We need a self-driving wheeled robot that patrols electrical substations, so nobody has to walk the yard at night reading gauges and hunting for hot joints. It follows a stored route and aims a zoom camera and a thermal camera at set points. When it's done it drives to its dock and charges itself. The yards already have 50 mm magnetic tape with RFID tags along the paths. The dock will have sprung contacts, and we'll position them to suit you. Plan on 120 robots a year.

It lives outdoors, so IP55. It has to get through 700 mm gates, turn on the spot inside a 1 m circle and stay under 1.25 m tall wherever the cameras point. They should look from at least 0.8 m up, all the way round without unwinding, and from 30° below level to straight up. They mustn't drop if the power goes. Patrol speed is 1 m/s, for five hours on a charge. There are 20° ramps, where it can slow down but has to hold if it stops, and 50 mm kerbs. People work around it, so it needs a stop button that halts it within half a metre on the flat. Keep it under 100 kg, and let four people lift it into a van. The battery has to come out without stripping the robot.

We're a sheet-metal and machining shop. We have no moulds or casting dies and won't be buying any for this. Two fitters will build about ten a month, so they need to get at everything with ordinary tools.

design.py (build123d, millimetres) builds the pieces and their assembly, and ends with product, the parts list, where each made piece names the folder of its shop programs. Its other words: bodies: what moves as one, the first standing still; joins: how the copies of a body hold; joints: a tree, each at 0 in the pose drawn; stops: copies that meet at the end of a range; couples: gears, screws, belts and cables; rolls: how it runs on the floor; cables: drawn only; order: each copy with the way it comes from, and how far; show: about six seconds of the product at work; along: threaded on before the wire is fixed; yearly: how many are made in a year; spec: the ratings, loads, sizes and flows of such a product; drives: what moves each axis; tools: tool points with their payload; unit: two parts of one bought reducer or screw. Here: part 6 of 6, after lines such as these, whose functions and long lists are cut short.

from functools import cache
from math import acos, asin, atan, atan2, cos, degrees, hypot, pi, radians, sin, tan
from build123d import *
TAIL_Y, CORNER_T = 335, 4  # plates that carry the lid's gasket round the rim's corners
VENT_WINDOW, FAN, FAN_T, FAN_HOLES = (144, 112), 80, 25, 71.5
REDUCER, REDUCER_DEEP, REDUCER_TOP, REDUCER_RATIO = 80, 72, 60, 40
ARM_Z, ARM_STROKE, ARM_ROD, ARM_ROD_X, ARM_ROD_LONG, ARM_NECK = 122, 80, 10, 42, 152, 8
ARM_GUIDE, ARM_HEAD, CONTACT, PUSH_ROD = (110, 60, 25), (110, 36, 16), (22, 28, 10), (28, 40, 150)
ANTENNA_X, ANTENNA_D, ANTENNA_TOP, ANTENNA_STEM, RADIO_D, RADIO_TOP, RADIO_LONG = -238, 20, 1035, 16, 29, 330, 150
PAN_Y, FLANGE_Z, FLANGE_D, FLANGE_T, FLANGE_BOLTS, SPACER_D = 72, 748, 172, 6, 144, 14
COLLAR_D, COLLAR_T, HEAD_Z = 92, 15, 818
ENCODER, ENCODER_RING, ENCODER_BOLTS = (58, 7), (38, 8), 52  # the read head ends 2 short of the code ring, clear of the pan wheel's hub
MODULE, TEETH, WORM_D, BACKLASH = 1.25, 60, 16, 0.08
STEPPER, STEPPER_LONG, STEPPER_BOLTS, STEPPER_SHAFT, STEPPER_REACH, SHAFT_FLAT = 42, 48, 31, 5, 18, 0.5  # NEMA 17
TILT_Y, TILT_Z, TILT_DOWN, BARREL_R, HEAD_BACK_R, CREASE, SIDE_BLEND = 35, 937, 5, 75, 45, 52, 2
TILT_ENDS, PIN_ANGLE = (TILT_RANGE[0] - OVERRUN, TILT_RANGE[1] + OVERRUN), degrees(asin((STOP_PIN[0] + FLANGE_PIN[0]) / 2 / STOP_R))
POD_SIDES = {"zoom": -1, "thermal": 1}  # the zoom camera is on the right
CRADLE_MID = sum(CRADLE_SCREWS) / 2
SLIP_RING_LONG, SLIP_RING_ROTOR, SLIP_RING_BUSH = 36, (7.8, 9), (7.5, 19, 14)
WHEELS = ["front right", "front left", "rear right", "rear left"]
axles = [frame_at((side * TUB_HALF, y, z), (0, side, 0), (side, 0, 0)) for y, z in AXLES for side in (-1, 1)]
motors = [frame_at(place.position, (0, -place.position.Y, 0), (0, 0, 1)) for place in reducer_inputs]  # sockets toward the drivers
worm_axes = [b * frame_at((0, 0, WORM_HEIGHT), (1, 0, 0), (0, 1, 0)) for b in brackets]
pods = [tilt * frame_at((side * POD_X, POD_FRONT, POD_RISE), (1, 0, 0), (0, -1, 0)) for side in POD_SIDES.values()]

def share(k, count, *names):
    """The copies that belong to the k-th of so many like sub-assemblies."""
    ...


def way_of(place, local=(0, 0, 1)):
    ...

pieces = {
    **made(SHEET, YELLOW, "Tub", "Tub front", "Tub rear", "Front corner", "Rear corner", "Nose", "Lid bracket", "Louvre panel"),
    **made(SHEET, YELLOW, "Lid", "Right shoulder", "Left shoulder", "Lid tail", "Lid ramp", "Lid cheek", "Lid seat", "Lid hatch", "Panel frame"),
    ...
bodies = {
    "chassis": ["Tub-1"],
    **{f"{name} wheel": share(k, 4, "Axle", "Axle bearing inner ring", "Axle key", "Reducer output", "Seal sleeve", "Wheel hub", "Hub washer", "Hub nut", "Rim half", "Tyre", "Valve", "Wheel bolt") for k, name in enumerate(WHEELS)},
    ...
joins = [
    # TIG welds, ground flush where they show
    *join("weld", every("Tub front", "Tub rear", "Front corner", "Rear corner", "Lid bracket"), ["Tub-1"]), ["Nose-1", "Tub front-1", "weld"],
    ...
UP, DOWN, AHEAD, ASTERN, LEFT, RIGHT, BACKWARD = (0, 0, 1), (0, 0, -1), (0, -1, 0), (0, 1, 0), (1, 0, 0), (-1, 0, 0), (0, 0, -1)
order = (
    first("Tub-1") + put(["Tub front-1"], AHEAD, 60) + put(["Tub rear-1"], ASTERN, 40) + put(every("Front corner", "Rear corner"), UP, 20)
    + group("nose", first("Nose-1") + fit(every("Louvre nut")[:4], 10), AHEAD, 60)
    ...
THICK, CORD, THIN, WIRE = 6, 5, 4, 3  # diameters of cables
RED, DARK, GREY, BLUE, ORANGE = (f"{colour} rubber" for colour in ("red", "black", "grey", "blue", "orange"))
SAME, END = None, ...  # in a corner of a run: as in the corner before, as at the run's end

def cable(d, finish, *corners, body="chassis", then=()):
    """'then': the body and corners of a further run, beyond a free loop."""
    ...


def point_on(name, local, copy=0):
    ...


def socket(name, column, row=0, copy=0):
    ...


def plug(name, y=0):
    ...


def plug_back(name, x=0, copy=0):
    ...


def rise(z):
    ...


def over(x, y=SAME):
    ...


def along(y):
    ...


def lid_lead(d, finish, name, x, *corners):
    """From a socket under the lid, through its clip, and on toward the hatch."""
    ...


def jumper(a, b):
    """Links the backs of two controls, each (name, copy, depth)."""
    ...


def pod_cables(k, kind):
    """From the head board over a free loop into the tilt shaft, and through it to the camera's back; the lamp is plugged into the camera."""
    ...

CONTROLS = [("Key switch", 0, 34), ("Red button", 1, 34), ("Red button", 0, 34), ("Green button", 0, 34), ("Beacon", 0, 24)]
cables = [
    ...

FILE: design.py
    cable(WIRE, DARK, plug("rear fan"), rise(298), along(244), (94, 250, SAME), (END, 268, END), point_on("Fan", (-20, -38, FAN_T), 1)),
    cable(THIN, DARK, plug("push rod"), rise(316), along(236), rise(END), point_on("Push rod case", (PUSH_ROD[0] / 2, 11, -70))),
    # through the lid's sealed sockets, and up the column; the slack lets the plugs come out to the hatches
    lid_lead(THICK, DARK, "Head", -4.5, over(END, END), plug("head")),
    *[lid_lead(THIN, BLUE, "Head", x, over(END, END), socket("Ethernet switch", column, 1)) for column, x in enumerate((1, 5.5))],
    lid_lead(CORD, GREY, "Panel", 0, over(END, END), plug("panel")),
    cable(THICK, DARK, plug_back("Head plug"), rise(450), (-40, 130, 500), (-40, 130, 560), (-30, 30, 610), (END, END, 670), point_on("Slip ring rotor", (0, 0, -SLIP_RING_ROTOR[1]))),
    cable(THIN, RED, plug_back("Stop plug", 2), rise(470), (40, 100, 520), (SAME, SAME, END), point_on("Stop button", (-4, 0, -44))),
    cable(WIRE, BLUE, plug_back("Stop plug", -2), rise(460), (END, 20, END), point_on("Red button", (0, -5, -34), 1)),
    cable(THIN, GREY, plug_back("Panel plug"), rise(480), (END, 20, END), point_on("Key switch", (0, -5, -34))),
    cable(WIRE, DARK, plug_back("Panel plug", -3.5), rise(500), (END, 30, END), point_on("Buzzer", (0, 0, -22))),
    *[jumper(a, b) for a, b in zip(CONTROLS, CONTROLS[1:])],
    # in the head
    cable(THICK, DARK, point_on("Slip ring", (0, 0, SLIP_RING_LONG)), rise(934), over(END, END), plug("slip ring"), body="head"),
    cable(THIN, BLUE, point_on("Slip ring", (6, 0, SLIP_RING_LONG)), rise(926), over(END, END), plug("Ethernet"), body="head"),
    cable(THIN, ORANGE, point_on("Stepper", (-STEPPER / 2, 0, -32)), over(-40), rise(918), over(END, END), plug("pan motor"), body="head"),
    cable(THIN, ORANGE, point_on("Stepper", (-STEPPER / 2, 0, -38), 1), rise(930), over(END, END), plug("tilt motor"), body="head"),
    cable(WIRE, GREY, point_on("Encoder", (0, ENCODER[0] / 2, ENCODER[1] / 2)), along(END), over(-48), rise(908), over(END), plug("pan encoder"), body="head"),
    cable(WIRE, GREY, point_on("Encoder", (ENCODER[0] / 2, 0, ENCODER[1] / 2), 1), along(90), over(END, END), plug("tilt encoder"), body="head"),
    *[lead for k, kind in enumerate(POD_SIDES) for lead in pod_cables(k, kind)],
]

HINGES = [
    *[(f"{name} wheel", "chassis", axles[k].position, LEFT) for k, name in enumerate(WHEELS)],
    *[(f"{name} rotor", "chassis", motors[k].position, UP) for k, name in enumerate(WHEELS)],
]

product = {
    "name": "Wheeled substation inspection robot",
    "yearly": 120,
    "pieces": pieces,
    "bodies": bodies,
    "joins": joins,
    "joints": [
        *[{"name": body, "type": "hinge", "on": parent, "moves": body, "at": list(point), "axis": axis} for body, parent, point, axis in HINGES],
        {"name": "pan", "type": "hinge", "on": "chassis", "moves": "head", "at": [0, PAN_Y, HEAD_Z], "axis": UP},
        {"name": "tilt", "type": "hinge", "on": "head", "moves": "pods", "at": [0, TILT_Y, TILT_Z], "axis": RIGHT, "range": [TILT_DOWN + end for end in TILT_ENDS]},
        *[{"name": f"{name} worm", "type": "hinge", "on": "head", "moves": f"{name} worm", "at": list(worm_axes[k].position), "axis": ASTERN} for k, name in enumerate(("pan", "tilt"))],
        {"name": "charging arm", "type": "slide", "on": "chassis", "moves": "charging arm", "at": [0, TAIL_Y, ARM_Z], "axis": ASTERN, "range": [0, ARM_STROKE]},
    ],
    "stops": [
        *[{"joint": "tilt", "at": TILT_DOWN + end, "between": ["Flange pin-1", f"Tilt stop-{k + 1}"]} for k, end in enumerate(TILT_ENDS)],
        *[{"joint": "charging arm", "at": end, "between": ["Push rod-1", "Push rod case-1"]} for end in (0, ARM_STROKE)],  # its own limit switches
    ],
    "couples": [
        *[{"follows": f"{name} rotor", "drive": f"{name} wheel", "ratio": REDUCER_RATIO * way_of(axles[k])[0], "between": share(k, 4, "Reducer input", "Reducer output"), "unit": True} for k, name in enumerate(WHEELS)],
        {"follows": "pan worm", "drive": "pan", "ratio": TEETH, "between": ["Worm-1", "Worm wheel-1"]},
        {"follows": "tilt worm", "drive": "tilt", "ratio": TEETH, "between": ["Worm-2", "Worm wheel-2"]},
    ],
    # Wheels: 0.64 N m x 40 x 0.8. Head: 0.3 N m at 600 rpm x 60 x 0.45 gives 8 N m.
    # On 20 degrees, nose or tail downhill, the lower axle needs 29 N m to stand, and the upper wheels lift at 46.
    # The stored route slows it to 0.3 m/s ahead of each ramp; on any slope over 5 degrees, but not at the route's kerbs, the inertial unit holds it to that, to starts of 0.3 m/s2 and to stops of 0.4.
    "drives": [
        *[{"joint": f"{name} wheel", "by": share(k, 4, "Motor stator", "Motor rotor"), "rated": 20, "peak": 20, "speed": 530, "brake": True} for k, name in enumerate(WHEELS)],
        {"joint": "pan", "by": ["Stepper-1", "Stepper rotor-1"], "rated": 4, "peak": 6, "speed": 60},
        {"joint": "tilt", "by": ["Stepper-2", "Stepper rotor-2"], "rated": 6, "peak": 8, "speed": 30},
        {"joint": "charging arm", "by": ["Push rod case-1", "Push rod-1"], "rated": 150, "peak": 150, "speed": 15},
    ],
    "tools": [{"on": "Zoom tube-1", "at": list((pods[0] * Pos(0, 0, -CRADLE_MID)).position), "payload_kg": 0.5}],  # beyond the cameras and lamps that are drawn
    "rolls": {"along": AHEAD, "wheels": [[f"{name} wheel", f"Tyre-{k + 1}"] for k, name in enumerate(WHEELS)]},
    "cables": cables,
    "order": order,
    "show": [
        {"move": {"roll": 500}, "seconds": 1},
        {"move": {"pan": 60, "tilt": 35}, "seconds": 1.2},
        {"move": {"pan": -45, "tilt": 70}, "seconds": 1.8},
        {"move": {"pan": 0, "tilt": 0, "roll": 0}, "seconds": 2.4},
        {"move": {"charging arm": ARM_STROKE}, "seconds": 1.2},
    ],
    "spec": {"grams": 80000, "size": [749, 545, ANTENNA_TOP], "volts": 36, "watts": 300, "run_hours": 5, "ip": 55},
}
